**Kick-off: four-wheel mecanum robot car kit with gamepad**

Technical schools and hobbyists want a car that teaches omnidirectional driving: forwards, sideways and turning on the spot. We plan 3,000 kits a year. The class builds the car with hand tools and no soldering. Wheels and boards may arrive assembled.

**Use**
- Level, hard, dry indoor floors.
- Payload 6 kg on the deck, in every direction of travel.
- At least 1 m/s without payload.
- One 45-minute lesson of fully laden driving per charge.
- Supply 11.1 V nominal, to suit the chargers schools own.

**Size and mass**
- The car must fit a storage tray 300 mm long, 270 mm wide and 180 mm high, ready to drive.
- At least 20 mm clear under the chassis, so that dropped pencils and loose cables do not jam it.
- Car and gamepad together no more than 2.4 kg, batteries included.

**Must fit**
- An Uno R3 controller, because the course is written for it: board 68.6 x 53.4 mm, four 3.2 mm holes, headers at 2.54 mm pitch.
- The 2.4 GHz gamepad set we already buy. Its receiver has the nine-pin console pad plug, measures 44 x 12.5 mm and stands 53 mm out of its port.

**Safety and service**
- Drive power must go off within half a second if the control program hangs, and by a hand switch on the car.
- A pupil must be able to take a wheel off with a single hand tool.
- Wheel speed must be readable by the controller, for lessons on control.

**Cost**
The kit should sell for about 150 euros, so parts and our own labour may come to about 75 euros. Processes and suppliers are open.

## Design

**What the floor asks of each wheel**

I allow 2 kg for the car, so with 6 kg on it the wheels carry 8 kg, or 78 N. That is 20 N a wheel on a true floor. A rigid car on a slightly uneven one can rock onto two diagonal wheels, so I size the wheel supports for 39 N.

For drive I assume a drag of a tenth of the weight and want 1 m/s² of acceleration: 8 N + 8 N = 16 N, or 4 N a wheel. On a 40 mm wheel radius that is 0.16 N m. Diagonally, two wheels do it all, with 16 / 2.83 x 0.04 = 0.23 N m each. A brushed 12 V gearmotor with a 37 mm spur gearbox and encoder gives 0.29 N m rated, 0.59 N m stalled and 330 rpm free. At 11.1 V the free speed is about 305 rpm, or 1.28 m/s, and roughly 1.2 m/s after the empty car's drag. Brushless drives would need dearer electronics, and the cost aim rules them out. I buy the gearmotor whole.

The gearbox output sits 7 mm off centre, and I turn it toward the floor. The motor axis is then 47 mm up, and a bracket of 20 mm radius round it leaves 27 mm of clearance. A 60 mm wheel would leave 17 mm and miss the target. A 100 mm wheel fits, but takes a fifth of the rim force. So the wheel is 80 mm.

**One deck, and motors tail to tail across it**

The motors lie across the car in facing pairs. Each reaches 57 mm inboard from its gearbox face, which leaves 32 mm between the encoders for their cables. The wheels' middle planes are 206 mm apart and the width over them is 244 mm. The wheelbase is 170 mm.

A second deck would free part of the lower one for payload. But the pack and its pad are 26.5 mm high and a second plate adds 3 mm. The receiver's top, at 163 mm with one deck, would go to about 192 mm, over the limit. So everything shares one plate: controller in front, pack behind, receiver upright over the controller.

A swinging axle would keep all four wheels down. The brief gives me level floors and a tight cost, so the chassis is rigid. I also leave out bearings outboard of the wheels: they would need side frames, and would stand in the way of taking a wheel off.

The plate is 3 mm aluminium 5052-H32. With 60 N at mid-wheelbase, the moment is 60 x 170 / 4 = 2,550 N mm. The worst row of slots leaves 102 mm of metal, so the stress is 2,550 / (102 x 9 / 6) = 17 MPa, of some 160 at yield. Strength would allow 2 mm, but that bends 3.4 times as far, and the bending leans the wheels. Steel of 2 mm is about as stiff, but adds some 260 g, which is more than my whole mass margin. At 3,000 a year I laser-cut the outline and every opening, and buy no large die.

The brackets are 2 mm S355. The wheel's plane is 29 mm from the upright's middle, and a stalled wheel can push sideways with 0.59 / 0.04 = 15 N at the floor, 72 mm below the bend. So 39 x 29 + 15 x 72 = 2,211 N mm on a section 40 x 2, or 83 MPa at the bend. Lower down, the openings for boss and upper screws leave 28 mm, and the stress is about 110 MPa, of 355. Twelve thousand a year justify a progressive die.

**A round wheel made of nine barrels**

Rollers of 15 mm diameter lie at 45 degrees on a 65 mm circle. Six would each have to cover 60 degrees, and their ends would thin to a radius of 2.3 mm, less than the core needs. With twelve, neighbouring axes pass 12.1 mm apart where each roller is still over 14 mm thick. Nine fit. Each tread carries 39 of its 40 degrees, and the wheel drops less than 0.01 mm in the gap.

Each roller is a nylon core with a TPU tread moulded over it, turning directly on a 2.5 mm hardened pin. Taking 39 N at mid-span, 39 x 39.4 / 4 = 384 N mm gives 250 MPa, well inside the 940 of class 10.9. Ball bearings in 36 rollers would break the budget.

The wheel body is glass-filled nylon. In one piece, the roofs over the rollers would lock it in the mould, so it is two halves, pegged and screwed together at the middle plane. The pin holes run at 45 degrees to the mould's pull and are drilled in a jig. Diagonal wheels share a hand, so there are four different halves, 6,000 of each a year.

A brass coupling joins wheel and shaft. A set screw bears on the shaft's flat, a 12 mm hexagon carries the torque, and a 7 mm spigot centres the wheel. One M4 screw holds cap and wheel.

The overhung shaft bends to and fro at every turn. At its clip groove, 5 mm across and 24.6 mm from the wheel's plane, the worst case is 39 x 24.6 + 15 x 40 = 1,560 N mm, or 127 MPa. On four wheels at rated torque it is about half that. Smooth C45 endures some 280 MPa, but a sharp groove can more than double the stress. This notch has to be worked out; if it governs, the shaft needs a rounder groove or stronger steel. The inner bush, 20.5 mm behind the gearbox face, takes (39 x 30 + 15 x 40) / 20.5 = 86 N on a journal 4 x 2.8, or about 8 MPa. Sintered bronze bears some 14 MPa at this speed, but its life needs a test.

**Current, cables and stopping**

At steady laden speed I estimate 0.5 A a motor, so about 2.4 A with the electronics. Using 80% of a 2,200 mAh pack gives 44 minutes, just short of a lesson. A 3,300 mAh pack gives 66. It lies across the plate on a 5.5 mm hook-and-loop pad, which lifts it over the 3 mm screw heads.

A shield on the controller carries a 10 A fuse and four current-limited bridges. Each gives the stall current of 2.75 A for 0.2 s and then holds 1.56 A. A slide switch at the shield's edge cuts all four, and so does a watchdog 0.2 s after the program last polled the receiver. The receiver plugs into a small adapter on two pillars. Its two headers are unequal, so it fits one way only.

Each motor has one six-core flat cable for current and encoder. The cables pass the plate in 27 x 9 mm slots, which also let the 13.8 x 4.4 mm plugs through. The slots' edges are tumbled smooth, so they need no grommets.

**Building it and taking it apart**

The works assembles the wheels: halves together, then each roller between its lugs and its pin pressed in from the inner side. The class bolts the brackets under the plate, slides in the gearmotors and fits the face screws. These are M3 x 6, so 4 mm enters a 5 mm front plate and stays clear of the gears. The cables' motor ends, couplings, wheels, caps and wheel screws follow, then controller, shield, pack, the cables' shield ends, adapter and receiver. The pack's T-plug is joined last, with the stop switch off.

**Check against the brief**

- Size: 266 x 244 x 163 mm of 300 x 270 x 180, which fits without the load tray asked for below. Over the receiver 17 mm of height are left for that tray; its fit is still to be shown.
- Clearance: met, 27 mm under the brackets for 20 asked.
- Mass: the parts come to 2.24 kg with the gamepad, and cables and the shield's small components add about 0.05 kg. That makes about 2.3 kg without the tray, an estimate; to be weighed. The car alone is then some 0.15 kg over the 2 kg I allow above, which adds 2% to the wheel loads.
- Payload of 6 kg: missed as the kit stands. Plate, brackets and pins allow it for a load centred between the four wheels; the shafts' notch is open. Shaft and bush life, and sideways driving under load, to be tested. Boards and pack fill the middle of the deck, so a large load needs its own posts. Placed at the very nose or tail, 6 kg would tip the car. So before release the kit must gain a rimmed tray on posts, which keeps the load between the four wheels and off the pack, and leaves a hand room to reach the stop switch. Over the receiver it would hold the load's centre some 215 mm up, and the laden car's at about 173 mm. The car then tips at 9.81 x 85 / 173 = 4.8 m/s², and four stalled motors can give (59 - 8) / 8.15 = 6.3 m/s² where the floor grips, so the bridges' starting current must come down or the load sit lower. A tray floor of 160 x 130 mm in 1.5 mm aluminium alone weighs 84 g, so rim and posts need mass saved elsewhere. The tray's height, the wheel loads with 6 kg at its rim, its stability in hard starts and stops, its cost and its share of the 0.1 kg still free have to be worked out.
- Speed: about 1.2 m/s calculated; to be tested.
- Lesson on one charge: 66 minutes estimated at steady speed. Starts draw more, and the mean must stay under 3.5 A; to be tested.
- Supply, controller and receiver: met in voltage and sizes. Whether the schools' chargers take the pack's plugs must be asked.
- Stop: hand switch and 0.2 s watchdog specified, not yet modelled; to be tested. There is no brake, so the car rolls out, some 0.7 m at the drag assumed; the buyer must say whether that calls for a gentle one. Loss of radio alone does not trip the watchdog, since the program goes on polling. With 8 kg rolling among pupils I don't leave the answer to each pupil's program: the kit must come with a receiver library, not in the design yet, that holds all four motors off when the gamepad's data stop. If a program sends no polls at all, the watchdog cuts the bridges. One that polls the receiver with other code can drive on after the radio is lost, so the course's programs must use this library; with a pupil's own polling code that risk stays until the watchdog also checks the receiver's answers. What the receiver sends at that moment has to be tested.
- Wheel off with one tool: met, by its single screw.
- Wheel speed: met, by the encoders.
- Hand tools, no soldering: met.
- 3,000 a year: met by the processes chosen.
- Cost: not costed; parts and labour must be summed against the 75 euros. Bought gearmotors, plain bearings, moulded wheels and a rigid frame serve it.

The model still lacks the rimmed load tray with its posts, and the shield's fuse, bridges, watchdog and stop switch.

Three more weak spots stay open. On an uneven floor a wheel can lift, which would take a swinging axle to cure. The inner lugs clear the floor by only about 0.6 mm under full load, by estimate, so carpet and sills are out; if the lugs touch when measured, they must be cut back. The pressed pins do not come out again, so a worn wheel is replaced whole, unless the buyer wants removable pins.

design.py (build123d, millimetres) builds the pieces and their assembly, and ends with product, the parts list, where each made piece names the folder of its shop programs. Its other words: bodies: what moves as one, the first standing still; joins: how the copies of a body hold; joints: a tree, each at 0 in the pose drawn; couples: gears, screws, belts and cables; rolls: how it runs on the floor; cables: drawn only; order: each copy with the way it comes from, and how far; show: about six seconds of the product at work; along: threaded on before the wire is fixed; beside: lies by the product; carries: the load of its use; yearly: how many are made in a year; spec: the ratings, loads, sizes and flows of such a product; drives: what moves each axis; tools: tool points with their payload. Part 1 of 2:

FILE: design.py
"""Four-wheel mecanum robot car kit with its gamepad. +x is forward, +y left, the floor is z = 0."""
from functools import cache
from math import acos, atan2, cos, degrees, hypot, pi, radians, sin, sqrt, tan

from build123d import *


# ---- Layout
WHEELBASE, TRACK, WHEEL_R = 170, 206, 40
# name, side along x, side along y, hand of the wheel, angle of its first roller seen from outside
CORNERS = [("front left", 1, 1, "Right", 6), ("front right", 1, -1, "Left", 20), ("rear right", -1, -1, "Right", 35), ("rear left", -1, 1, "Left", 20)]

# ---- Chassis plate
PLATE_T, PLATE_TOP = 3, 76
PLATE_HALF, WAIST_HALF = 75, 70
TAIL_X, TAIL_CORNER_X, LOBE_X, LOBE_Y, HOLLOW_X = -139, -106, 127, 55, 104
LOBE_R, FLANK_R, HOLLOW_R, STEP_R = 11, 35, 90, 2
WAIST_FROM, WAIST_TO, WAIST_RAMP = -34, 57, 6
M3_CLEAR = 3.4
SECOND_PATTERN = 12  # a second set of bracket holes lies so much further in
SPARE_HOLES = [(116, 52), (113, 69), (-122, 44)]
CABLE_SLOT_X, CABLE_SLOT = 87, (27, 9)
SLOT_W = 3
CROSS_SLOTS = [(-2, 57, 12), (28, 57, 12), (53, 57, 12), (-20, 17, 9)]  # x, y, length
LONG_SLOTS = [(13, 34, 34), (13, 44, 42)]
STAR_X, STAR_FROM, STAR_TO = 13.75, 24, 54  # four diagonal slots take controller boards

# ---- Motor bracket; its origin is on the motor's axis at the gearbox face, z outboard, y up
BRACKET_T, BRACKET_W, BRACKET_BEND_R, BRACKET_FOOT, BRACKET_CORNER_R = 2, 40, 2, 45, 3
FOOT_HOLES, FOOT_FIRST = (30, 24), 12.5
BOSS_SLOT_W = 12.6
FACE_Y = PLATE_HALF - BRACKET_T

# ---- Gearmotor, type JGB37-520, in the bracket's frame
GEARBOX_D, GEARBOX_L, FACE_PCD, OFFSET = 37, 22, 31, 7
BOSS_D, BOSS_L, SHAFT_D, SHAFT_FLAT, SHAFT_END, FLAT_L = 12, 6, 6, 5.5, 21, 12
CAN_D, CAN_END, ENCODER_D, ENCODER_Z, PCB_T = 33, -45, 32, -49, 1.6
DISC_D, DISC_T, ROTOR_END = 16, 4, -57
SOCKET_ANGLE, SOCKET_R = 135, 11
FRONT_T, BASE_T, SLEEVE_T, BUSH_D, GEAR_PIN_D, ROTOR_SHAFT_D = 5, 3, 0.7, 8, 1.5, 2
JOURNAL_D, BASE_BUSH_D, CAN_NOSE_D = 4, 5.5, 7  # the output shaft's inner bearing, and the motor's pilot beside it
MODULE, SHIFT, BACKLASH = 0.5, 0.4, 0.08
STAGES = [(10, 25), (10, 24), (10, 20), (12, 30)]  # pinion and wheel, motor first: 1:30
LAYERS = [(-18.6, -16.2), (-15.7, -13.2), (-12.7, -9.7), (-9.2, -5.1)]  # each stage's faces
THIRD_ANGLE, SECOND_ANGLE = 36, 127  # way from the output to the third gear, and on to the second
STACK_D, STACK_Z, COMMUTATOR_D = 22.6, (-37, -27), 5
MOTOR_RPM, RATED_NM, STALL_NM = 330, 0.29, 0.59  # at 12 V: speed without load, rated and stall torque
MOTOR_Z = WHEEL_R + OFFSET
BRACKET_TOP = PLATE_TOP - PLATE_T - MOTOR_Z

# ---- Coupling
HEX_AF, HEX_TIP_D, HEX_END, COUPLING_D, COLLAR_L = 12, 11.5, 20, 15, 11
SPIGOT_D, SPIGOT_ROOT_R = 7, 0.6  # runs through webs and cap, and centres them
SPIGOT_SHORT = 0.1  # of the floor of the cap's well: the washer clamps cap and webs, and meets brass before it crushes them
M4_DRILL, SPIGOT_TAPPED, SPIGOT_DRILLED = 3.3, 10.5, 13
BORE_DRILL, BORE_DRILLED, BORE_REAMED, COUPLING_EDGE = 5.8, 14.3, 13.7, 0.5
SET_SCREW_Z, SET_SCREW_L = COLLAR_L / 2, 5  # ends flush with the collar

# ---- Wheel; z is outboard from its middle plane
ROLLERS, ROLLER_ANGLE, ROLLER_R = 9, 45, 7.5
ROLLER_CIRCLE = WHEEL_R - ROLLER_R
TREAD_SWEEP = 19.5  # each tread carries the car for this angle to both sides
RING_D, RING_END_D, RING_END = 10, 9.2, 19  # the end rings taper with the tread, and so stay off the floor
NOSE_D, NOSE_END = 5.5, 19.4  # 0.6 of end play between the lugs, which outlasts the nylon's swelling
CORE_D, CORE_BORE = 7, 2.8
PIN_D, PIN_HEAD, PIN_TIP, PIN_POINT = 2.5, (3.8, 0.9), 23.2, (1.7, 0.5)
PIN_SEAT, PIN_SEAT_FROM, PIN_LEAD_IN = 23.9, 30, 3  # the head lies in a step of the inner lug, over a countersunk hole
PIN_KNURL, PIN_TIGHT = (19.9, 23.1), 0.01  # a fine diamond knurl, 2.6 over its crests, bites where the lug is thick; drawn at its mean diameter
PIN_SLIP_D, PIN_HOLE_END = 2.6, 23.6  # blind hole in the outer lug
FLANGE_Z, LUG_IN, LUG_OUT, FLANGE_FLOOR = 19, 19.7, 25, 8
STAR = [(27.5, 2), (35.3, 6.8), (35.3, 16.6), (33.3, 20.2), (30.3, 22.5)]  # one point of the star, its roller on +x
INNER_STAR = [*STAR[:2], (36, 14.4), (34.6, 17), (32.6, 19.9), STAR[4]]  # fuller round the pressed pin, and lower at the tip, which a loaded wheel leans toward the floor
ROLLER_ROOF = [(-3.5, FLANGE_FLOOR), (3, 13.3), (9.8, 17.8)]  # clears the roller by 0.6
DRUM_R, DRUM_IN, WEB_T, DRAFT = 24, 21.6, 2.5, 1.5
DISH_R, SEAT_R, SEAT_Z = 25, 22.9, 14.8
HUB_TOP, HUB_WALL = 9, 2.2
MOULDED_PLAY = 0.2  # of the hexagons, the spigot and the pegs in their holes
TIE_R, TIES, PEG_D, PEG_L, TIE_BOSS_D, TIE_BOSS_TOP, TIE_PILOT = 15.5, 3, 3, 2, 6, 8.5, 2.35
GATE_R, GATE_ANGLE, RELIEF_D, RELIEF_DEPTH = 12.5, 30, 5, 0.6  # the stub of the outer half's gate lies in a relief of the inner half, whichever way they are pegged
CAP_R, CAP_RIM_R, CAP_TOP, CAP_FACE, CAP_T = 22.7, 20, 17.5, 16.6, 3.8
CAP_WINDOWS, CAP_WINDOW = 5, [(6.2, 38), (17.5, 0), (17.5, 37)]  # corners as radius and angle
CAP_BLADE, CAP_BLADE_DEPTH = [(5.9, 58), (18, 25), (18, 55)], 1.2  # the swept facet that falls from each spoke into its window
CAP_WELL_D, CAP_WELL_Z, CAP_HEX = 9.4, 11, 10.5
CAP_GAP = 0.3  # under rim and shoulder, so that the cap's post seats on the web
WASHER_T = 0.8
COUPLING_L = HEX_END + WEB_T + CAP_WELL_Z - SPIGOT_SHORT

# ---- Controller, Arduino Uno R3 form; x runs from the edge with the USB socket, y from the middle
UNO_X, UNO_L, UNO_TAB, UNO_W, STANDOFF_L = 52.5, 66, 2.6, 53.4, 6
STUD_L, STANDOFF_TAPPED, STANDOFF_NUT_H = 8, 4.5, 3.8  # the stud stands over two pitches out of its lock nut
UNO_HOLES = [(-14, 24.2), (-15.3, -24), (-66.1, 19.1), (-66.1, -8.8)]
PITCH, HEADER_H, STRIP_H, POST = 2.54, 8.5, 2.5, 0.64
UNO_ROWS = [(10, -30.23, -24.13), (8, -54.61, -24.13), (8, -36.83, 24.13), (6, -57.15, 24.13)]  # ways, x, y
UNO_Z = PLATE_TOP + STANDOFF_L
UNO_TOP = UNO_Z + PCB_T

# ---- Motor shield, about its own middle
SHIELD_L, SHIELD_X, BOARD_CORNER_R, POST_HOLE = 50, 11.5, 1, 1
SHIELD_ROWS = [(n, x + UNO_X - SHIELD_X, y) for n, x, y in UNO_ROWS]
TERMINAL_AT, TERMINAL_PITCH, TERMINAL_HOLE, TERMINAL_H, POWER_PLUG_H = (-19.6, -13), 5.08, 1.4, 8.5, 12.5
POLES = {"plus": 1, "minus": -1}  # the terminal's way for each pole, along y; leads and copper both follow it
MOTOR_SOCKET_X, MOTOR_SOCKET_Y = -16.7, [16.9, 10.6, -2, 4.3]  # in the corners' order
PH_PITCH, PH_HOLE, PH_H, PH_FLOOR, PH_PLUG_TOP, PH_ROW = 2, 0.75, 6, 1.2, 8, 0.55  # 2 mm wire-to-board plug of the PH size, six ways; way 1 lies toward -x
EXPANSION_AT, EXPANSION_WAYS, EXPANSION_H = (21.4, -4), 11, 10
SERVO_AT, SERVO_PORTS, SERVO_WAYS = (16.5, -17), 2, 3  # for hobby servo plugs: ground, 5 V, signal
STOP_AT, STOP_PEGS, STOP_PEG_HOLE = (19.8, 24.2), (3, 0.33), 0.9  # slide switch PCM12 at the far edge; its pegs' pitch and offset
# The adapter's rows are unequal and staggered, and the longer has its middle way plugged, so it goes on one way only
RISER_ROWS, RISER_BLANK, RISER_H = [(4, -7, -2.5), (5, 8.8, 0.5)], 2, 3.5  # ways, x, y
PILLAR_SPOTS, PILLAR_AF, PILLAR_STUD, PILLAR_TAPPED, M2_CLEAR = [(-6.3, -19.5), (10.5, 14.5)], 3.5, 4, 4.5, 2.2  # two screwed pillars carry it
PILLAR_L = RISER_H + STRIP_H
SHIELD_Z = UNO_TOP + HEADER_H + STRIP_H
SHIELD_TOP = SHIELD_Z + PCB_T

# ---- Receiver adapter and receiver, about the receiver's middle
RECEIVER_AT = (12, -2.5)
ADAPTER_X, ADAPTER_W, LAMP_AT = (-9.5, 13), 43, (10, -9)
PAD_PINS = [12.6 * group + 3.4 * pin for group in (-1, 0, 1) for pin in (-1, 0, 1)]  # PlayStation 2 pad port
PORT, PORT_H, PORT_KEY = (8.6, 39.4), 6, (6.4, 11.2)
RECEIVER, RECEIVER_NECK_W, RECEIVER_NECK_H, RECEIVER_WALL = (12.5, 44, 39.5), 41.5, 13.5, 1.3
SCALLOP_R, SCALLOP_DEPTH, SCALLOP_PITCH, PRY_NOTCH = 14, 0.9, 9.6, (1.6, 3, 0.6)
RECEIVER_LAMPS, RECEIVER_LAMP_D = [(-9, 0.66), (-7.5, 0.55)], 1.2  # y, and share of the case's height
NECK_ROOM = [side - 2 * RECEIVER_WALL for side in PORT]
ADAPTER_Z = SHIELD_TOP + PILLAR_L
ADAPTER_TOP = ADAPTER_Z + PCB_T
ADAPTER_ROWS = [(n, x + SHIELD_X - RECEIVER_AT[0], y - RECEIVER_AT[1]) for n, x, y in RISER_ROWS]
ADAPTER_HOLES = [(x + SHIELD_X - RECEIVER_AT[0], y - RECEIVER_AT[1]) for x, y in PILLAR_SPOTS]

# ---- Battery, along y
PACK, PACK_AT, PACK_TURN, PACK_TAPE, PACK_SKIN = (47, 136, 21), (-53, 0), 12, 11, 0.4
PACK_PAD = (40, 60, 5.5)  # lifts the pack over the screw heads
PACK_BOARD, PACK_BAY = (40, 17), 5  # protection board, and its room under the tape at the leads' end
PACK_Z = PLATE_TOP + PACK_PAD[2]
T_PLUG, T_PLUG_AT = (13, 8, 8), (13, 80, 114)
CORE_WIRE, POWER_WIRE = 1.3, 3.2

GAMEPAD_AT, GAMEPAD_TURN, GAMEPAD_WALL = (72, -218), -14, 1.8
PAD_AT, PAD_R, PAD_TOP = (48, 12), 23.5, 42
STICK_AT, WELL_R, WELL_TOP = (23, -12), 16, 41
BRIDGE_TOP, BUTTON_RING, BUTTON_D, SEAM_Z, SEAM_TILT = 39, 12, 9.5, 20, 10
GRIP_FROM, GRIP_TO, GRIP_R = (51, 5, 22), (65, -42, 12), (18.5, 12)
GAMEPAD_LAMP, GAMEPAD_LAMP_AT = (7, 2), (0, -3.5)
GAMEPAD_BOARD_Z = 24

UP = (Align.CENTER, Align.CENTER, Align.MIN)
DOWN = (Align.CENTER, Align.CENTER, Align.MAX)


# ======== Shared sketches
def polar(r, angle, about=(0, 0)):
    return about[0] + r * cos(radians(angle)), about[1] + r * sin(radians(angle))


def outline(points, plane=Plane.XY):
    """A polygon; a third number rounds that corner."""
    with BuildSketch() as shape:
        with BuildLine():
            Polyline(*[p[:2] for p in points], close=True)
        make_face()
        for x, y, r in (p for p in points if len(p) == 3):
            fillet(shape.vertices().sort_by_distance((x, y, 0))[0], r)
    return plane * shape.sketch


def half_section(points):
    """Radius and height, to be revolved about z."""
    return outline(points, Plane.XZ)


def hexagon(across_flats, z=0):
    """Two of its corners lie on x."""
    return outline([polar(across_flats / sqrt(3), 60 * k) for k in range(6)], Plane.XY.offset(z))


def rod(d, z0, z1, at=(0, 0), mode=Mode.ADD):
    with Locations((*at, z0)):
        Cylinder(d / 2, z1 - z0, align=UP, mode=mode)


def block(size, z0, z1, at=(0, 0), mode=Mode.ADD):
    with Locations((*at, z0)):
        Box(*size, z1 - z0, align=UP, mode=mode)


def row(ways, pitch=PITCH):
    return [(k - (ways - 1) / 2) * pitch for k in range(ways)]


def both_sides(points):
    return [(x, side * y, *rest) for x, y, *rest in points for side in (1, -1)]


# ======== Chassis
def bracket_holes(shift=0):
    return [(sx * WHEELBASE / 2 + dx, sy * (FACE_Y - FOOT_FIRST - dy - shift))
            for _, sx, sy, _, _ in CORNERS for dx in row(2, FOOT_HOLES[0]) for dy in (0, FOOT_HOLES[1])]


def make_chassis_plate():
    side = [(TAIL_CORNER_X, PLATE_HALF), (WAIST_FROM - WAIST_RAMP, PLATE_HALF, STEP_R), (WAIST_FROM, WAIST_HALF, STEP_R), (WAIST_TO, WAIST_HALF, STEP_R),
            (WAIST_TO + WAIST_RAMP, PLATE_HALF, STEP_R), (LOBE_X, PLATE_HALF, LOBE_R), (LOBE_X, LOBE_Y, FLANK_R)]
    with BuildPart() as plate:
        with BuildSketch() as flat:
            with BuildLine():
                tail = ThreePointArc((TAIL_CORNER_X, PLATE_HALF), (TAIL_X, 0), (TAIL_CORNER_X, -PLATE_HALF))
                Line(tail @ 1, tail @ 0)
            make_face()
            add(outline([(x, -y, *r) for x, y, *r in side] + [(HOLLOW_X, 0, HOLLOW_R)] + side[::-1]))
            fillet([v for v in flat.vertices() if abs(v.X - TAIL_CORNER_X) < 0.01], 2 * STEP_R)
            standoffs = [(UNO_X + x, y) for x, y in UNO_HOLES[2:]]  # the front pair stands in the diagonal slots
            with Locations(*bracket_holes(), *bracket_holes(SECOND_PATTERN), *both_sides(SPARE_HOLES), *standoffs):
                Circle(M3_CLEAR / 2, mode=Mode.SUBTRACT)
            with Locations((CABLE_SLOT_X, 0), (-CABLE_SLOT_X, 0)):
                SlotOverall(*CABLE_SLOT, rotation=90, mode=Mode.SUBTRACT)
            for slots, turn in ((CROSS_SLOTS, 90), (LONG_SLOTS, 0)):
                for x, y, length in both_sides(slots):
                    with Locations((x, y)):
                        SlotOverall(length, SLOT_W, rotation=turn, mode=Mode.SUBTRACT)
            with Locations((STAR_X, 0)), PolarLocations((STAR_FROM + STAR_TO) / 2, 4, 45):
                SlotOverall(STAR_TO - STAR_FROM, M3_CLEAR, mode=Mode.SUBTRACT)
        extrude(amount=PLATE_T)
    return plate.part


FACE_HOLES = [polar(FACE_PCD / 2, 60 * k) for k in range(6)]


def make_motor_bracket():
    half, under, toe = BRACKET_W / 2, BRACKET_TOP - BRACKET_T, BRACKET_T - BRACKET_FOOT
    with BuildPart() as bracket:
        section = [(0, 0), (0, BRACKET_T), (BRACKET_TOP, BRACKET_T, BRACKET_BEND_R + BRACKET_T), (BRACKET_TOP, toe), (under, toe), (under, 0, BRACKET_BEND_R)]
        extrude(outline(section, Plane.YZ), amount=half, both=True)
        fillet(bracket.edges().filter_by(Axis.Y).group_by(Axis.Z)[0], BRACKET_CORNER_R)
        rod(BRACKET_W, 0, BRACKET_T)
        with BuildSketch():
            SlotCenterToCenter(2 * OFFSET, BOSS_SLOT_W, rotation=90)
            with Locations(*FACE_HOLES):
                Circle(M3_CLEAR / 2)
        extrude(amount=BRACKET_T, mode=Mode.SUBTRACT)
        with BuildSketch(Plane.XZ.offset(-BRACKET_TOP)):
            with Locations((0, -FOOT_FIRST - FOOT_HOLES[1] / 2)), GridLocations(*FOOT_HOLES, 2, 2):
                Circle(M3_CLEAR / 2)
        extrude(amount=BRACKET_T, mode=Mode.SUBTRACT)
    return bracket.part


def make_coupling():
    """Bore for a 6 mm D shaft; 12 mm hexagon as on model-car wheels; a spigot that centres the wheel and takes its screw."""
    r, tip, spigot, e = COUPLING_D / 2, HEX_TIP_D / 2, SPIGOT_D / 2, COUPLING_EDGE
    with BuildPart() as coupling:
        revolve(half_section([(0, 0), (r - e, 0), (r, e), (r, HEX_END - (r - tip)), (tip, HEX_END), (spigot, HEX_END, SPIGOT_ROOT_R), (spigot, COUPLING_L - e), (spigot - e, COUPLING_L), (0, COUPLING_L)]), Axis.Z)
        with BuildSketch(Plane.XY.offset(COLLAR_L)):
            Circle(COUPLING_D)
            RegularPolygon(HEX_AF / 2, 6, major_radius=False, mode=Mode.SUBTRACT)
        extrude(amount=HEX_END - COLLAR_L, mode=Mode.SUBTRACT)
        bore = [(0, 0), (SHAFT_D / 2 + e, 0), (SHAFT_D / 2, e), (SHAFT_D / 2, BORE_REAMED), (BORE_DRILL / 2, BORE_REAMED), (BORE_DRILL / 2, BORE_DRILLED), (0, BORE_DRILLED + BORE_DRILL / 2 * tan(radians(20)))]
        revolve(half_section(bore), Axis.Z, mode=Mode.SUBTRACT)
        tapped, drilled = COUPLING_L - SPIGOT_TAPPED, COUPLING_L - SPIGOT_DRILLED
        screw_hole = [(0, COUPLING_L), (2, COUPLING_L), (2, tapped), (M4_DRILL / 2, tapped), (M4_DRILL / 2, drilled), (0, drilled - M4_DRILL / 2 * tan(radians(31)))]
        revolve(half_section(screw_hole), Axis.Z, mode=Mode.SUBTRACT)
        with Locations(Plane.YZ * Pos(0, SET_SCREW_Z)):
            Cylinder(2, COUPLING_D, align=UP, mode=Mode.SUBTRACT)
    return coupling.part


# ======== Wheel
def tread_point(sweep):
    """Place along the roller and its radius there, which keep the wheel's outline on one circle."""
    u, a = radians(sweep), radians(ROLLER_ANGLE)
    return (ROLLER_CIRCLE * cos(a) ** 2 / sin(a) * tan(u) + WHEEL_R * sin(a) * sin(u),
            hypot(cos(a) * tan(u), 1) * (WHEEL_R * cos(u) - ROLLER_CIRCLE))


TREAD_END, TREAD_END_R = tread_point(TREAD_SWEEP)
ROLLER_STEP = 360 / ROLLERS
HANDS = {"Right": 1, "Left": -1}


def roller_place(hand, k):
    return Rot(0, 0, ROLLER_STEP * k) * Pos(ROLLER_CIRCLE, 0, 0) * Rot(-HANDS[hand] * ROLLER_ANGLE, 0, 0)


def make_roller_core():
    end = [(CORE_D / 2, TREAD_END), (RING_D / 2, TREAD_END), (RING_END_D / 2, RING_END, 0.4), (NOSE_D / 2, RING_END), (NOSE_D / 2, NOSE_END), (CORE_BORE / 2 + 0.3, NOSE_END), (CORE_BORE / 2, NOSE_END - 0.3)]
    with BuildPart() as core:
        revolve(half_section(end + [(r, -z, *f) for r, z, *f in end[::-1]]), Axis.Z)
    return core.part


def make_roller_tread():
    with BuildPart() as tread:
        with BuildSketch(Plane.XZ):
            with BuildLine():
                ThreePointArc((TREAD_END_R, -TREAD_END), (ROLLER_R, 0), (TREAD_END_R, TREAD_END))
                Polyline((TREAD_END_R, TREAD_END), (CORE_D / 2, TREAD_END), (CORE_D / 2, -TREAD_END), (TREAD_END_R, -TREAD_END))
            make_face()
        revolve(axis=Axis.Z)
    return tread.part


def pin_profile():
    """In the roller's frame: the head bears on the inner lug."""
    r, knurl, head_r, top = PIN_D / 2, (PIN_D + PIN_TIGHT) / 2, PIN_HEAD[0] / 2, -PIN_SEAT - PIN_HEAD[1]
    return [(0, top), (head_r - 0.3, top), (head_r, top + 0.3), (head_r, -PIN_SEAT), (knurl, -PIN_SEAT), (knurl, -PIN_KNURL[0]), (r, 0.2 - PIN_KNURL[0]),
            (r, PIN_TIP - PIN_POINT[1]), (PIN_POINT[0] / 2, PIN_TIP), (0, PIN_TIP)]


def make_roller_pin():
    with BuildPart() as pin:
        revolve(half_section(pin_profile()), Axis.Z)
    return pin.part


def handed(shape, hand):
    return shape if hand == "Right" else shape.mirror(Plane.XZ)


@cache
def flange_underside():
    """The room below a right-hand flange: a roof over each roller, falling away as the inner face of its lug."""
    lug = LUG_IN / sin(radians(ROLLER_ANGLE))
    peak = ROLLER_ROOF[-1][1]
    roof = [(ROLLER_ROOF[0][0], 1), *ROLLER_ROOF, (lug - peak, peak), (lug - FLANGE_FLOOR, FLANGE_FLOOR), (lug - FLANGE_FLOOR, 1)]
    with BuildPart() as room:
        rod(6 * WHEEL_R, -WHEEL_R, FLANGE_FLOOR)
        tent = extrude(outline(roof, Plane.YZ.offset(DRUM_R / 2)), amount=WHEEL_R, dir=(1, 0, 0), mode=Mode.PRIVATE)
        with PolarLocations(0, ROLLERS):
            add(tent)
        lean = FLANGE_Z * tan(radians(DRAFT))
        revolve(half_section([(0, 0), (DRUM_R, 0), (DRUM_R + lean, FLANGE_Z), (0, FLANGE_Z)]), Axis.Z, mode=Mode.SUBTRACT)
    return room.part


@cache
def flange(inner):
    """A right-hand star flange on its half of the drum: nine flats, each with a lug that is square to its roller."""
    lug = LUG_OUT / sin(radians(ROLLER_ANGLE))
    crease = lug - FLANGE_Z
    turned = lambda p, k: polar(hypot(*p), degrees(atan2(p[1], p[0])) + ROLLER_STEP * k)
    with BuildPart() as half:
        extrude(outline([turned(p, k) for k in range(ROLLERS) for p in (INNER_STAR if inner else STAR)], Plane.XY.offset(FLANGE_Z)), amount=-FLANGE_Z, taper=-DRAFT)
        # The notch over each lug ends at a wall that leans back from the next flat.
        root, corner = Vector(turned(STAR[0], 1)), Vector(turned(STAR[1], 1))
        way = (corner - root).normalized()
        wall = Plane(root + Vector(way.Y, -way.X) * -0.3 + Vector(0, 0, FLANGE_Z), z_dir=(way.Y, -way.X, tan(radians(4 * DRAFT))))
        wedge = extrude(outline([(crease - 1, FLANGE_Z + 1), (lug - 1, 1), (lug - 1, FLANGE_Z + 1)], Plane.YZ), amount=WHEEL_R, dir=(1, 0, 0), mode=Mode.PRIVATE)
        notch = split(wedge, wall, keep=Keep.TOP, mode=Mode.PRIVATE)
        with PolarLocations(0, ROLLERS):
            add(notch, mode=Mode.SUBTRACT)
        if inner:
            # The step for each pin's head takes away the thin mouth of its hole.
            seat = PIN_SEAT / sin(radians(ROLLER_ANGLE))
            ramp = extrude(outline([(seat - FLANGE_Z - 1, FLANGE_Z + 1), (seat - FLANGE_FLOOR, FLANGE_FLOOR), (seat - FLANGE_FLOOR, FLANGE_Z + 1)], Plane.YZ), amount=WHEEL_R, dir=(1, 0, 0), mode=Mode.PRIVATE)
            step = split(ramp, Plane((PIN_SEAT_FROM, 0, FLANGE_Z), z_dir=(1, 0, tan(radians(DRAFT)))), keep=Keep.TOP, mode=Mode.PRIVATE)
            with PolarLocations(0, ROLLERS):
                add(step, mode=Mode.SUBTRACT)
        add(flange_underside(), mode=Mode.SUBTRACT)
        lean = (SEAT_Z - WEB_T) * tan(radians(DRAFT))
        cup = [(0, WEB_T), (DRUM_IN, WEB_T, 1), (DRUM_IN + lean, SEAT_Z), (SEAT_R, SEAT_Z), (SEAT_R + 0.1, CAP_TOP - 0.5), (DISH_R + 1, FLANGE_Z + 1), (0, FLANGE_Z + 1)]
        revolve(half_section(cup), Axis.Z, mode=Mode.SUBTRACT)
    return half.part


def hub_socket(across_flats):
    """A hexagon socket on the web, with a lead-in, and the hole for the coupling's spigot."""
    extrude(hexagon(across_flats + 2 * HUB_WALL, WEB_T), amount=HUB_TOP - WEB_T, taper=DRAFT)
    extrude(hexagon(across_flats + MOULDED_PLAY, WEB_T), amount=HUB_TOP - WEB_T, taper=-0.5, mode=Mode.SUBTRACT)
    extrude(hexagon(across_flats + 1.2, HUB_TOP), amount=-0.7, taper=45, mode=Mode.SUBTRACT)
    r = (SPIGOT_D + MOULDED_PLAY) / 2
    revolve(half_section([(0, 0), (r, 0), (r, WEB_T - COUPLING_EDGE), (r + COUPLING_EDGE, WEB_T), (0, WEB_T)]), Axis.Z, mode=Mode.SUBTRACT)


TIE_SPOTS = [polar(TIE_R, 360 / TIES * k) for k in range(TIES)]
PEG_SPOTS = [polar(TIE_R, 360 / TIES * (k + 0.5)) for k in range(TIES)]
RELIEF_SPOTS = [polar(GATE_R, 360 / TIES * k - GATE_ANGLE) for k in range(TIES)]


def make_outer_half(hand, drilled=True):
    with BuildPart() as half:
        add(handed(flange(inner=False), hand))
        hub_socket(CAP_HEX)
        with Locations(*TIE_SPOTS):
            Cylinder(3.2 / 2, WEB_T, align=UP, mode=Mode.SUBTRACT)
        with Locations(*PEG_SPOTS):
            Cylinder(PEG_D / 2, WEB_T, align=UP, mode=Mode.SUBTRACT)
        if drilled:
            r = PIN_SLIP_D / 2
            hole = revolve(half_section([(0, NOSE_END), (r, NOSE_END), (r, PIN_HOLE_END), (0, PIN_HOLE_END + r * tan(radians(31)))]), Axis.Z, mode=Mode.PRIVATE)
            with Locations(*[roller_place(hand, k) for k in range(ROLLERS)]):
                add(hole, mode=Mode.SUBTRACT)
    return half.part


def make_inner_half(hand, drilled=True):
    with BuildPart() as half:
        add(handed(flange(inner=True), hand))
        hub_socket(HEX_AF)
        with Locations(*[(*p, WEB_T) for p in TIE_SPOTS]):
            Cone(TIE_BOSS_D / 2 + 0.15, TIE_BOSS_D / 2, TIE_BOSS_TOP - WEB_T, align=UP)
        with Locations(*TIE_SPOTS):
            Cylinder(TIE_PILOT / 2, TIE_BOSS_TOP, align=UP, mode=Mode.SUBTRACT)
        r = (PEG_D - MOULDED_PLAY) / 2
        peg = revolve(half_section([(0, 0), (r, 0), (r, 0.3 - PEG_L), (r - 0.3, -PEG_L), (0, -PEG_L)]), Axis.Z, mode=Mode.PRIVATE)
        with Locations(*PEG_SPOTS):
            add(peg)
        with Locations(*RELIEF_SPOTS):
            Cone(RELIEF_D / 2 + RELIEF_DEPTH, RELIEF_D / 2, RELIEF_DEPTH, align=UP, mode=Mode.SUBTRACT)
        if drilled:
            with Locations(*[roller_place(hand, k) * Pos(0, 0, PIN_SEAT) for k in range(ROLLERS)]):
                CounterSinkHole(PIN_D / 2, PIN_LEAD_IN / 2, PIN_SEAT - NOSE_END, 90)
    return half.part


def make_right_outer_half():
    return make_outer_half("Right")


def make_left_outer_half():
    return make_outer_half("Left")


def make_right_inner_half():
    return make_inner_half("Right")


def make_left_inner_half():
    return make_inner_half("Left")


CAP_BACK = CAP_FACE - CAP_T
CAP_LIP, CAP_SHOULDER = SEAT_Z + CAP_GAP, HUB_TOP + CAP_GAP


def make_wheel_cap():
    well, hub, bore = CAP_WELL_D / 2, CAP_WELL_D / 2 + 1.8, (SPIGOT_D + MOULDED_PLAY) / 2
    with BuildPart() as cap:
        section = [(0, CAP_WELL_Z), (well, CAP_WELL_Z), (well + 0.15, CAP_FACE, 0.5), (CAP_RIM_R - 1.2, CAP_FACE), (CAP_RIM_R - 0.7, CAP_FACE - 0.4), (CAP_RIM_R, CAP_TOP), (CAP_R - 0.1, CAP_TOP, 0.7),
                   (CAP_R, CAP_LIP), (CAP_RIM_R + 1.4, CAP_LIP), (CAP_RIM_R + 1, CAP_BACK), (hub + 0.1, CAP_BACK), (hub, CAP_SHOULDER), (0, CAP_SHOULDER)]
        revolve(half_section(section), Axis.Z)
        extrude(hexagon(CAP_HEX, WEB_T), amount=CAP_SHOULDER - WEB_T, taper=-0.5)
        chamfer(cap.edges().group_by(Axis.Z)[0], 0.4)
        with Locations((0, 0, WEB_T)):
            Cone(bore, bore + 0.08, CAP_WELL_Z - WEB_T, align=UP, mode=Mode.SUBTRACT)
        corners = [Vector(polar(*p)) for p in CAP_WINDOW]
        middle = sum(corners, Vector()) / 3
        mouth = lambda size, z: outline([(*tuple(middle + (p - middle) * size)[:2], size) for p in corners], Plane.XY.offset(z))
        window = loft([mouth(0.8, CAP_BACK), mouth(1, CAP_FACE)], mode=Mode.PRIVATE)
        root, edge, tip = (Vector(*polar(*p), CAP_FACE) for p in CAP_BLADE)
        facet = Plane(root, x_dir=tip - root, z_dir=(edge - Vector(0, 0, CAP_BLADE_DEPTH) - root).cross(tip - root))
        over = extrude(outline([polar(*p) for p in CAP_BLADE], Plane.XY.offset(CAP_TOP)), amount=CAP_BACK - CAP_TOP, dir=(0, 0, 1), mode=Mode.PRIVATE)
        blade = split(over, facet, keep=Keep.TOP, mode=Mode.PRIVATE)
        with PolarLocations(0, CAP_WINDOWS):
            add(window, mode=Mode.SUBTRACT)
            add(blade, mode=Mode.SUBTRACT)
    return cap.part


# ======== Gearmotor (bought whole
def centre_distance(stage):
    return MODULE * sum(STAGES[stage]) / 2


def gear_centres():
    """Rotor, three compound gears, output."""
    output = (0, -OFFSET)
    third = polar(centre_distance(3), THIRD_ANGLE, output)
    second = polar(centre_distance(2), SECOND_ANGLE, third)
    a, b, c = centre_distance(0), centre_distance(1), hypot(*second)
    first = polar(a, degrees(atan2(second[1], second[0]) + acos((a * a + c * c - b * b) / (2 * a * c))))
    return [(0, 0), first, second, third, output]


GEAR_AT = gear_centres()


def gear_turns(output):
    """The angle of each shaft at which the teeth mesh, from the output's."""
    turns = [output]
    for stage in (3, 2, 1, 0):
        (x0, y0), (x1, y1), (pinion, wheel) = GEAR_AT[stage + 1], GEAR_AT[stage], STAGES[stage]
        way = degrees(atan2(y1 - y0, x1 - x0))
        turns.insert(0, way + 180 - (180 - wheel * (way - turns[0])) / pinion)
    return turns


def teeth(count, shift, z):
    pitch, alpha = MODULE * count / 2, radians(20)
    base, tip, root = pitch * cos(alpha), pitch + MODULE * (0.9 + shift), pitch - MODULE * (1.25 - shift)
    involute = lambda a: tan(a) - a
    thick = MODULE * (pi / 2 + 2 * shift * tan(alpha)) - BACKLASH / 2
    half = lambda r: degrees(thick / (2 * pitch) + involute(alpha) - involute(acos(min(base / r, 1))))
    low = max(base, root)
    radii = (low, (2 * low + tip) / 3, tip)
    with BuildSketch(Plane.XY.offset(z)) as gear:
        with BuildLine():
            for at in (360 / count * k for k in range(count)):
                for side in (-1, 1):
                    ThreePointArc(*[polar(r, at + side * half(r)) for r in radii])
                    if root < low:
                        Line(polar(root, at + side * half(low)), polar(low, at + side * half(low)))
                Line(polar(tip, at - half(tip)), polar(tip, at + half(tip)))
                Line(polar(root, at + half(low)), polar(root, at + 360 / count - half(low)))
        make_face()
    return gear.sketch


def make_gearbox_housing():
    with BuildPart() as housing:
        rod(GEARBOX_D, -GEARBOX_L, 0)
        chamfer(housing.edges().filter_by(GeomType.CIRCLE), 0.3)
        rod(BOSS_D, 0, BOSS_L, GEAR_AT[4])
        rod(GEARBOX_D - 2 * SLEEVE_T, -GEARBOX_L, -FRONT_T, mode=Mode.SUBTRACT)
        rod(BUSH_D, -FRONT_T, BOSS_L, GEAR_AT[4], Mode.SUBTRACT)
        for at in FACE_HOLES:
            rod(3, -FRONT_T, 0, at, Mode.SUBTRACT)
        for at in GEAR_AT[1:4]:
            rod(GEAR_PIN_D, -FRONT_T, 2 - FRONT_T, at, Mode.SUBTRACT)
    return housing.part


def make_gearbox_base():
    """With three posts and the gears' pins."""
    top = BASE_T - GEARBOX_L
    with BuildPart() as base:
        rod(GEARBOX_D - 2 * SLEEVE_T, -GEARBOX_L, top)
        for angle in (33, 205, 325):
            rod(4, top, -FRONT_T, polar(15, angle))
        for at in GEAR_AT[1:4]:
            rod(GEAR_PIN_D, top, 2 - FRONT_T, at)
        rod(CAN_NOSE_D, -GEARBOX_L, top, mode=Mode.SUBTRACT)
        rod(BASE_BUSH_D, -GEARBOX_L, top, GEAR_AT[4], Mode.SUBTRACT)
    return base.part


def make_base_bush():
    with BuildPart() as bush:
        rod(BASE_BUSH_D, -GEARBOX_L, BASE_T - GEARBOX_L)
        rod(JOURNAL_D + 0.02, -GEARBOX_L, BASE_T - GEARBOX_L, mode=Mode.SUBTRACT)
    return bush.part


def make_output_bush():
    with BuildPart() as bush:
        rod(BUSH_D, -FRONT_T, BOSS_L - 1)
        rod(SHAFT_D + 0.02, -FRONT_T, BOSS_L - 1, mode=Mode.SUBTRACT)
    return bush.part


def make_output_clip():
    with BuildPart() as clip:
        rod(BUSH_D - 0.4, BOSS_L - 0.9, BOSS_L - 0.3)
        rod(SHAFT_D - 1, BOSS_L - 0.9, BOSS_L - 0.3, mode=Mode.SUBTRACT)
    return clip.part


def make_output_shaft():
    low, high = LAYERS[3]
    with BuildPart() as shaft:
        rod(SHAFT_D - 0.03, BASE_T - GEARBOX_L + 0.1, SHAFT_END)
        chamfer(shaft.edges().sort_by(Axis.Z)[-1], 0.3)
        extrude(teeth(STAGES[3][1], -SHIFT, low), amount=high - low)
        rod(JOURNAL_D - 0.03, 0.2 - GEARBOX_L, low)
        block((SHAFT_D, SHAFT_D), SHAFT_END - FLAT_L, SHAFT_END, (SHAFT_FLAT, 0), Mode.SUBTRACT)
        add(make_output_clip(), mode=Mode.SUBTRACT)
    return shaft.part


def compound_gear(stage):
    low, high = LAYERS[stage]
    with BuildPart() as gear:
        extrude(teeth(STAGES[stage][1], -SHIFT, low), amount=high - low)
        extrude(teeth(STAGES[stage + 1][0], SHIFT, high), amount=LAYERS[stage + 1][1] - high)
        rod(GEAR_PIN_D + 0.7, BASE_T - GEARBOX_L + 0.1, -FRONT_T - 0.1)
        rod(GEAR_PIN_D + 0.05, -GEARBOX_L, 0, mode=Mode.SUBTRACT)
    return gear.part


def make_first_gear():
    return compound_gear(0)


def make_second_gear():
    return compound_gear(1)


def make_third_gear():
    return compound_gear(2)


def make_motor_can():
    """Its nose holds the front bush and centres it in the gearbox base."""
    with BuildPart() as can:
        rod(CAN_D, CAN_END, -GEARBOX_L)
        fillet(can.edges().sort_by(Axis.Z)[-1], 1.2)
        rod(CAN_NOSE_D, -GEARBOX_L, BASE_T - GEARBOX_L)
        rod(CAN_D - 2, CAN_END, -GEARBOX_L - 1, mode=Mode.SUBTRACT)
        rod(ROTOR_SHAFT_D + 0.04, CAN_END, 0, mode=Mode.SUBTRACT)
    return can.part


def make_field_magnet():
    low, high = STACK_Z[0] - 2, STACK_Z[1] + 2
    with BuildPart() as magnet:
        revolve(half_section([(STACK_D / 2 + 0.4, low), (CAN_D / 2 - 1, low), (CAN_D / 2 - 1, high), (STACK_D / 2 + 0.4, high)]), Axis.Z, 130)
    return magnet.part


def make_brush_cap():
    """With the rear bush, two brushes and the two terminals that carry the encoder board."""
    with BuildPart() as cap:
        rod(CAN_D - 2, CAN_END, CAN_END + 1.5)
        rod(CAN_D - 0.4, CAN_END - 0.8, CAN_END)
        rod(BUSH_D, ENCODER_Z + PCB_T, CAN_END)
        for side in (1, -1):
            block((6, 2), CAN_END + 1.5, CAN_END + 4, (side * (COMMUTATOR_D / 2 + 3.02), 0))
            block((0.5, 2.8), ENCODER_Z - 1, CAN_END, polar(side * 13, SOCKET_ANGLE + 90))
        rod(ROTOR_SHAFT_D + 0.04, ENCODER_Z, 0, mode=Mode.SUBTRACT)
    return cap.part


def make_rotor():
    """Shaft, pinion, three-pole stack and commutator."""
    low, high = STACK_Z
    with BuildPart() as rotor:
        with BuildSketch(Plane.XY.offset(low)):
            Circle(STACK_D / 2)
            Circle(STACK_D / 2 - 1.5, mode=Mode.SUBTRACT)
            with PolarLocations(STACK_D / 2, 3, 60):
                Rectangle(5, 2.5, mode=Mode.SUBTRACT)
            with PolarLocations(STACK_D / 4 - 0.3, 3):
                Rectangle(STACK_D / 2 - 0.6, 3)
            Circle(3)
        extrude(amount=high - low)
        rod(ROTOR_SHAFT_D, ROTOR_END, LAYERS[0][0])
        rod(COMMUTATOR_D, CAN_END + 1.6, low)
        rod(4, high, -GEARBOX_L - 1.1)
        extrude(teeth(STAGES[0][0], SHIFT, LAYERS[0][0]), amount=LAYERS[0][1] - LAYERS[0][0])
    return rotor.part


def make_rotor_coil():
    low, high = STACK_Z
    with BuildPart() as coil:
        with BuildSketch(Plane.YZ.offset(3.2)), Locations((0, (low + high) / 2)):
            RectangleRounded(9, high - low + 6, 3)
            Rectangle(3, high - low, mode=Mode.SUBTRACT)
        extrude(amount=5.2)
    return coil.part


def make_encoder_board():
    """With two Hall sensors, a quarter turn apart."""
    with BuildPart() as board:
        rod(ENCODER_D, ENCODER_Z, ENCODER_Z + PCB_T)
        rod(4, ENCODER_Z, 0, mode=Mode.SUBTRACT)
        with Locations((0, 0, ENCODER_Z)), PolarLocations(DISC_D / 2 + 1.5, 2, SOCKET_ANGLE + 135, 180):
            Box(1.5, 4, 7, align=DOWN)
        for side in (1, -1):
            block((0.5, 2.8), ENCODER_Z, 0, polar(side * 13, SOCKET_ANGLE + 90), Mode.SUBTRACT)
    return board.part


def make_encoder_magnet():
    with BuildPart() as disc:
        rod(DISC_D, ROTOR_END, ROTOR_END + DISC_T)
        chamfer(disc.edges().filter_by(GeomType.CIRCLE), 0.4)
        rod(ROTOR_SHAFT_D, ROTOR_END, 0, mode=Mode.SUBTRACT)
    return disc.part


# ======== Plugs and sockets (bought), each standing on its board at z = 0
def make_encoder_socket():
    with BuildPart() as socket:
        block((13.9, 4.5), 0, PH_H)
        block((12.8, 3.4), PH_FLOOR, PH_H, mode=Mode.SUBTRACT)
        block((7, 2), PH_FLOOR, PH_H, (0, 2), Mode.SUBTRACT)
    return socket.part


def make_motor_socket():
    with BuildPart() as socket:
        add(make_encoder_socket())
        for x in row(6, PH_PITCH):
            block((0.5, 0.5), -3.2, 0, (x, PH_ROW))
    return socket.part


def make_motor_plug():
    with BuildPart() as plug:
        block((12.82, 3.42), PH_FLOOR, PH_H + 0.2)
        block((13.8, 4.4), PH_H + 0.2, PH_PLUG_TOP)
        block((6.6, 0.6), PH_FLOOR + 1, PH_H + 0.2, (0, 1.9))  # key
    return plug.part


def socket_strip(ways, height, blank=None):
    with BuildPart() as strip:
        block((ways * PITCH, 2.5), 0, height)
        with Locations(*[(x, 0, height) for k, x in enumerate(row(ways)) if k != blank]):
            Box(POST - 0.02, POST - 0.02, min(height - 0.4, 6.5), align=DOWN, mode=Mode.SUBTRACT)
    return strip.part


def soldered_socket_strip(ways, height, blank=None):
    with BuildPart() as strip:
        add(socket_strip(ways, height, blank))
        with Locations(*[(x, 0) for x in row(ways)]):
            Box(POST, POST, 2.8, align=DOWN)
    return strip.part


def pin_strip(ways, reach=6, blank=None):
    """Hangs under its board."""
    with BuildPart() as strip:
        block((ways * PITCH, 2.5), -STRIP_H, 0)
        with Locations(*[(x, 0, PCB_T + 0.8) for k, x in enumerate(row(ways)) if k != blank]):
            Box(POST, POST, PCB_T + 0.8 + STRIP_H + reach, align=DOWN)
    return strip.part


def make_uno_socket_ten():
    return socket_strip(10, HEADER_H)


def make_uno_socket_eight():
    return socket_strip(8, HEADER_H)


def make_uno_socket_six():
    return socket_strip(6, HEADER_H)


def make_pin_header_ten():
    return pin_strip(10)


def make_pin_header_eight():
    return pin_strip(8)


def make_pin_header_six():
    return pin_strip(6)


def make_expansion_socket():
    return soldered_socket_strip(EXPANSION_WAYS, EXPANSION_H)


def make_servo_header():
    """Each row along y takes one servo's three-way plug."""
    with BuildPart() as header:
        block((SERVO_PORTS * PITCH, SERVO_WAYS * PITCH), 0, STRIP_H)
        with Locations((0, 0, -2.8)), GridLocations(PITCH, PITCH, SERVO_PORTS, SERVO_WAYS):
            Box(POST, POST, 2.8 + HEADER_H, align=UP)
    return header.part


def make_adapter_socket():
    return soldered_socket_strip(RISER_ROWS[0][0], RISER_H)


def make_adapter_header():
    return pin_strip(RISER_ROWS[0][0], 3)


def make_keyed_socket():
    return soldered_socket_strip(RISER_ROWS[1][0], RISER_H, RISER_BLANK)


def make_keyed_header():
    return pin_strip(RISER_ROWS[1][0], 3, RISER_BLANK)


def make_power_header():
    with BuildPart() as header:
        block((8.4, 11.6), 0, TERMINAL_H)
        block((5.6, 9.6), 1.5, TERMINAL_H, mode=Mode.SUBTRACT)
        block((1, 2), 1.5, TERMINAL_H, (2.9, 0), Mode.SUBTRACT)
        for y in row(2, TERMINAL_PITCH):
            rod(1.2, -3.4, 0, (0, y))
    return header.part


POWER_ENTRY = TERMINAL_H + 4


def make_power_plug():
    """Screw terminals: the wires enter from -x."""
    top = TERMINAL_H + POWER_PLUG_H
    with BuildPart() as plug:
        extrude(outline([(-4.4, TERMINAL_H), (4.4, TERMINAL_H), (4.4, top - 3), (3, top), (-3, top), (-4.4, top - 1.5)], Plane.XZ), amount=5.6, both=True)
        block((5.62, 9.62), 1.6, TERMINAL_H)
        block((0.8, 1.8), 1.6, TERMINAL_H, (2.9, 0))  # key
        for y in row(2, TERMINAL_PITCH):
            rod(3.8, top - 2, top, (0, y), Mode.SUBTRACT)
            block((0.7, 3.4), top - 2.8, top, (0, y), Mode.SUBTRACT)
            block((3, POWER_WIRE + 0.4), POWER_ENTRY - 2, POWER_ENTRY + 2, (-3.4, y), Mode.SUBTRACT)
            for z in (TERMINAL_H + 3, TERMINAL_H + 7):
                block((2, 2.6), z, z + 1.6, (4.4, y), Mode.SUBTRACT)
    return plug.part


def make_battery_plug():
    """The socket half of a T-plug, which stays on the pack."""
    with BuildPart() as plug:
        block(T_PLUG[:2], -T_PLUG[2], 0)
        fillet(plug.edges().filter_by(Axis.Z), 1.2)
        block((1.5, 4), -6.5, 0, (-3, 0), Mode.SUBTRACT)
        block((4, 1.5), -6.5, 0, (3, 0), Mode.SUBTRACT)
    return plug.part


def make_lead_plug():
    with BuildPart() as plug:
        block(T_PLUG[:2], 0, T_PLUG[2])
        fillet(plug.edges().filter_by(Axis.Z), 1.2)
        block((1.52, 4.02), -6, 0, (-3, 0))
        block((4.02, 1.52), -6, 0, (3, 0))
    return plug.part


def make_balance_plug():
    with BuildPart() as plug:
        block((10.6, 4.1), 0, 7.5)
        block((12.3, 4.1), 0, 1.2)
        for x in row(4, 2.5):
            block((1, 1), 4, 7.5, (x, 0), Mode.SUBTRACT)
    return plug.part


# ======== Controller (bought whole), its underside at z = 0
def make_uno_board():
    half, end = UNO_W / 2, -UNO_L - UNO_TAB
    with BuildPart() as board:
        extrude(outline([(0, half), (-UNO_L, half), (-UNO_L, 24.1), (end, 21.6), (end, -11.3), (-UNO_L, -13.8), (-UNO_L, 1.5 - half), (1.5 - UNO_L, -half), (0, -half)]), amount=PCB_T)
        for at in UNO_HOLES:
            rod(3.2, 0, PCB_T, at, Mode.SUBTRACT)
    return board.part


def make_usb_socket():
    """USB type B."""
    with BuildPart() as socket:
        block((16.3, 12), 0, 10.9)
        fillet(socket.edges().filter_by(Axis.X).group_by(Axis.Z)[-1], 0.8)
        with BuildSketch(Plane.YZ.offset(8.15)):
            add(outline([(-4.2, 1.6), (4.2, 1.6), (4.2, 7.9), (2.8, 9.4), (-2.8, 9.4), (-4.2, 7.9)]))
            with Locations((0, 5.4)):
                Rectangle(5.6, 3.2, mode=Mode.SUBTRACT)
        extrude(amount=-9, mode=Mode.SUBTRACT)
    return socket.part


def make_barrel_jack():
    """For a 5.5 x 2.1 plug."""
    with BuildPart() as jack:
        extrude(outline([(-4.4, 0), (4.4, 0), (4.4, 10.6, 4), (-4.4, 10.6, 4)], Plane.YZ), amount=13.2, dir=(-1, 0, 0))
        block((3.5, 9), 0, 11, (-1.75, 0))
        with BuildSketch(Plane.YZ), Locations((0, 6.5)):
            Circle(3.15)
            Circle(1, mode=Mode.SUBTRACT)
        extrude(amount=-9.5, mode=Mode.SUBTRACT)
    return jack.part


def make_microcontroller():
    with BuildPart() as chip:
        block((35.5, 10), 0, 3.5)
        block((34.8, 7), 3.5, 7.5)
        rod(2, 7, 7.5, (-17.4, 0), Mode.SUBTRACT)
    return chip.part


def make_uno_capacitor():
    with BuildPart() as capacitor:
        rod(6.3, 0, 5.8)
        fillet(capacitor.edges().sort_by(Axis.Z)[-1], 0.5)
        block((6.6, 6.6), 0, 1)
    return capacitor.part


def make_reset_switch():
    with BuildPart() as switch:
        block((6, 6), 0, 2.6)
        rod(3.38, 1, 2.6, mode=Mode.SUBTRACT)
    return switch.part


def make_reset_button():
    with BuildPart() as button:
        rod(3.4, 1, 4.2)
        fillet(button.edges().sort_by(Axis.Z)[-1], 0.4)
    return button.part


def make_programming_header():
    with BuildPart() as header:
        block((2 * PITCH, 3 * PITCH), 0, STRIP_H)
        with GridLocations(PITCH, PITCH, 2, 3):
            Box(POST, POST, HEADER_H, align=UP)
    return header.part


def make_uno_regulator():
    """SOT-223."""
    with BuildPart() as regulator:
        block((3.5, 6.5), 0, 1.7)
        block((1.8, 3), 0, 0.4, (2.6, 0))
        for y in row(3, 2.3):
            block((1.8, 0.7), 0, 0.4, (-2.6, y))
    return regulator.part


def hexagon_standoff(d, across_flats, length, stud, tapped):
    with BuildPart() as standoff:
        extrude(hexagon(across_flats), amount=length)
        rod(d, -stud, 0)
        rod(d, length - tapped, length, mode=Mode.SUBTRACT)
    return standoff.part


def make_standoff():
    return hexagon_standoff(2.5, 4.8, STANDOFF_L, STUD_L, STANDOFF_TAPPED)


def make_adapter_pillar():
    return hexagon_standoff(2, PILLAR_AF, PILLAR_L, PILLAR_STUD, PILLAR_TAPPED)

def make_motor_shield():
    with BuildPart() as board:
        with BuildSketch():
            RectangleRounded(SHIELD_L, UNO_W, BOARD_CORNER_R)
            with Locations(*[(x + dx, y) for ways, x, y in SHIELD_ROWS for dx in row(ways)],
                           *[(x, y + dy) for ways, x, y in [*RISER_ROWS, (EXPANSION_WAYS, *EXPANSION_AT)] for dy in row(ways)],
                           *[(SERVO_AT[0] + dx, SERVO_AT[1] + dy) for dx in row(SERVO_PORTS) for dy in row(SERVO_WAYS)]):
                Circle(POST_HOLE / 2, mode=Mode.SUBTRACT)
            with Locations(*PILLAR_SPOTS):
                Circle(M2_CLEAR / 2, mode=Mode.SUBTRACT)
            with Locations(*[(STOP_AT[0] + dx, STOP_AT[1] + STOP_PEGS[1]) for dx in row(2, STOP_PEGS[0])]):
                Circle(STOP_PEG_HOLE / 2, mode=Mode.SUBTRACT)
            with Locations(*[(MOTOR_SOCKET_X + dx, y + PH_ROW) for y in MOTOR_SOCKET_Y for dx in row(6, PH_PITCH)]):
                Circle(PH_HOLE / 2, mode=Mode.SUBTRACT)
            with Locations(*[(TERMINAL_AT[0], TERMINAL_AT[1] + dy) for dy in row(2, TERMINAL_PITCH)]):
                Circle(TERMINAL_HOLE / 2, mode=Mode.SUBTRACT)
        extrude(amount=PCB_T)
    return board.part


def make_receiver_adapter():
    with BuildPart() as board:
        with BuildSketch():
            with Locations((sum(ADAPTER_X) / 2, 0)):
                RectangleRounded(ADAPTER_X[1] - ADAPTER_X[0], ADAPTER_W, BOARD_CORNER_R)
            with Locations(*[(x, y + dy) for ways, x, y in ADAPTER_ROWS for dy in row(ways)], *[(0, y) for y in PAD_PINS]):
                Circle(POST_HOLE / 2, mode=Mode.SUBTRACT)
            with Locations(*ADAPTER_HOLES):
                Circle(M2_CLEAR / 2, mode=Mode.SUBTRACT)
            with Locations(*[(LAMP_AT[0], LAMP_AT[1] + dy) for dy in row(2)]):
                Circle(0.9 / 2, mode=Mode.SUBTRACT)
        extrude(amount=PCB_T)
    return board.part


def make_link_lamp():
    with BuildPart() as lamp:
        revolve(half_section([(0, 0), (1.9, 0), (1.9, 1), (1.5, 1), (1.5, 5.2, 1.4), (0, 5.2)]), Axis.Z)
        for y in row(2):
            rod(0.6, -2.8, 0, (0, y))
    return lamp.part


# ======== Receiver (bought whole), z = 0 on the adapter
def port_keys(more, z):
    """The PlayStation 2 pad port's three keys, square toward +x. Looking into the port with its square side up, pin 1 is on the right, here toward -y"""
    x, y = PORT_KEY[0] / 2 + more, PORT_KEY[1] / 2 + more
    return [outline([(-x, at - y, 2), (x, at - y), (x, at + y), (-x, at + y, 2)], Plane.XY.offset(z)).face() for at in PAD_PINS[1::3]]


def make_receiver_socket():
    with BuildPart() as socket:
        block(PORT, 0, PORT_H)
        fillet(socket.edges().filter_by(Axis.Z), 1)
        extrude(port_keys(0, 1), amount=PORT_H, mode=Mode.SUBTRACT)
        for y in PAD_PINS:
            rod(0.8, -2.8, 0, (0, y))
    return socket.part


@cache
def receiver_case():
    thick, wide, high = RECEIVER
    foot = PORT_H + RECEIVER_NECK_H
    with BuildPart() as case:
        extrude(outline([(-thick / 2, -wide / 2, 1.5), (thick / 2, -wide / 2, 3), (thick / 2, wide / 2, 3), (-thick / 2, wide / 2, 1.5)], Plane.XY.offset(foot)), amount=high)
        fillet(case.edges().group_by(Axis.Z)[-1], 1)
        chamfer(case.edges().group_by(Axis.Z)[0], 0.6)
        with Locations(*[(0, side * (wide / 2 + SCALLOP_R - SCALLOP_DEPTH), foot + high * 0.56 + dz) for side in (1, -1) for dz in row(3, SCALLOP_PITCH)]):
            Cylinder(SCALLOP_R, 2 * thick, rotation=(0, 90, 0), mode=Mode.SUBTRACT)  # finger scallops
        block(PRY_NOTCH[:2], foot + high - PRY_NOTCH[2], foot + high, (1 - thick / 2, 0), Mode.SUBTRACT)
        with BuildSketch(Plane.YZ.offset(thick / 2)), Locations(*[(y, foot + high * z) for y, z in RECEIVER_LAMPS]):
            Circle(RECEIVER_LAMP_D / 2)
        extrude(amount=-RECEIVER_WALL, mode=Mode.SUBTRACT)  # windows of the power and link lamps
        with BuildSketch(Plane.YZ.offset(thick / 2)):
            for span, z in ((14, 0.76), (11, 0.67), (8, 0.58)):
                with BuildLine(mode=Mode.PRIVATE):
                    arc = SagittaArc((-span / 2, foot + high * z), (span / 2, foot + high * z), span / 9)
                SlotArc(arc, 1)
        extrude(amount=0.4)  # thumb ribs
        block((thick - 2 * RECEIVER_WALL, wide - 4 * RECEIVER_WALL), foot + RECEIVER_WALL, foot + high - RECEIVER_WALL, mode=Mode.SUBTRACT)
        block(NECK_ROOM, foot, foot + 2, mode=Mode.SUBTRACT)
    return case.part


def make_receiver_plug():
    with BuildPart() as plug:
        top = PORT_H + RECEIVER_NECK_H
        block((PORT[0], RECEIVER_NECK_W), PORT_H, top)
        fillet(plug.edges().filter_by(Axis.Z), 1)
        chamfer(plug.edges().group_by(Axis.Z)[-1], 0.5)
        block(PRY_NOTCH[:2], top - 2 * PRY_NOTCH[2], top, (PORT[0] / 2, 0), Mode.SUBTRACT)
        extrude(port_keys(0.01, 1.2), amount=PORT_H - 1.2)
        block(NECK_ROOM, PORT_H + 2, PORT_H + RECEIVER_NECK_H, mode=Mode.SUBTRACT)
    return plug.part


def make_receiver_front():
    with BuildPart() as shell:
        add(receiver_case())
        split(bisect_by=Plane.YZ, keep=Keep.TOP)
    return shell.part


def make_receiver_back():
    with BuildPart() as shell:
        add(receiver_case())
        split(bisect_by=Plane.YZ, keep=Keep.BOTTOM)
    return shell.part


def make_receiver_board():
    """Radio board with its chip"""
    top = PORT_H + RECEIVER_NECK_H + RECEIVER[2] - RECEIVER_WALL
    with BuildPart() as board:
        block((1.2, NECK_ROOM[1]), PORT_H + 2, top)
        block((1.5, 14), top - 26, top - 10, (1.3, 0))
    return board.part


# ======== Battery (bought whole), its underside at z = 0
CELL_T = (PACK[2] - 2 * PACK_SKIN) / 3
PACK_INSIDE = PACK[1] / 2 - 2


def make_cell_stack():
    with BuildPart() as cells:
        with BuildSketch(Plane.XZ.offset(PACK_BAY - PACK_INSIDE)), Locations(*[(0, PACK[2] / 2 + z) for z in row(3, CELL_T)]):
            RectangleRounded(PACK[0] - 2 * PACK_SKIN, CELL_T, 1.5)
        extrude(amount=2 * PACK_INSIDE - PACK_BAY)
    return cells.part


def make_protection_board():
    """On the cells' tabs, with its chip and four switching transistors"""
    with BuildPart() as board:
        block((PACK_BOARD[0], PCB_T), (PACK[2] - PACK_BOARD[1]) / 2, (PACK[2] + PACK_BOARD[1]) / 2, (0, PACK_INSIDE - PACK_BAY + PCB_T / 2))
        with Locations(*[(x, PACK_INSIDE - PACK_BAY + PCB_T + 0.5, PACK[2] / 2) for x in row(5, 7.5)]):
            Box(5, 1, 6)
    return board.part


def make_pack_end():
    """Glass-fibre tape over the cells' ends."""
    with BuildPart() as tape:
        block((PACK[0], PACK_TAPE), 0, PACK[2], (0, (PACK[1] - PACK_TAPE) / 2))
        fillet(tape.edges().filter_by(Axis.Y) + tape.edges().group_by(Axis.Y)[-1], 1.5)
        extrude(outline([(sx * (PACK[0] / 2 - PACK_SKIN), PACK[2] / 2 + sz * (PACK[2] / 2 - PACK_SKIN), 1.5) for sx, sz in ((-1, -1), (1, -1), (1, 1), (-1, 1))], Plane.XZ),
                amount=PACK_INSIDE, dir=(0, 1, 0), mode=Mode.SUBTRACT)
    return tape.part


def make_pack_guard():
    """The stiff sheet that keeps the soft pouches from dents."""
    with BuildPart() as sheet:
        block((PACK[0] - 3, PACK[1] - 2 * PACK_TAPE), 0, PACK_SKIN)
    return sheet.part


def make_battery_pad():
    with BuildPart() as pad:
        block(PACK_PAD[:2], 0, PACK_PAD[2])
        fillet(pad.edges().filter_by(Axis.Z), 3)
    return pad.part
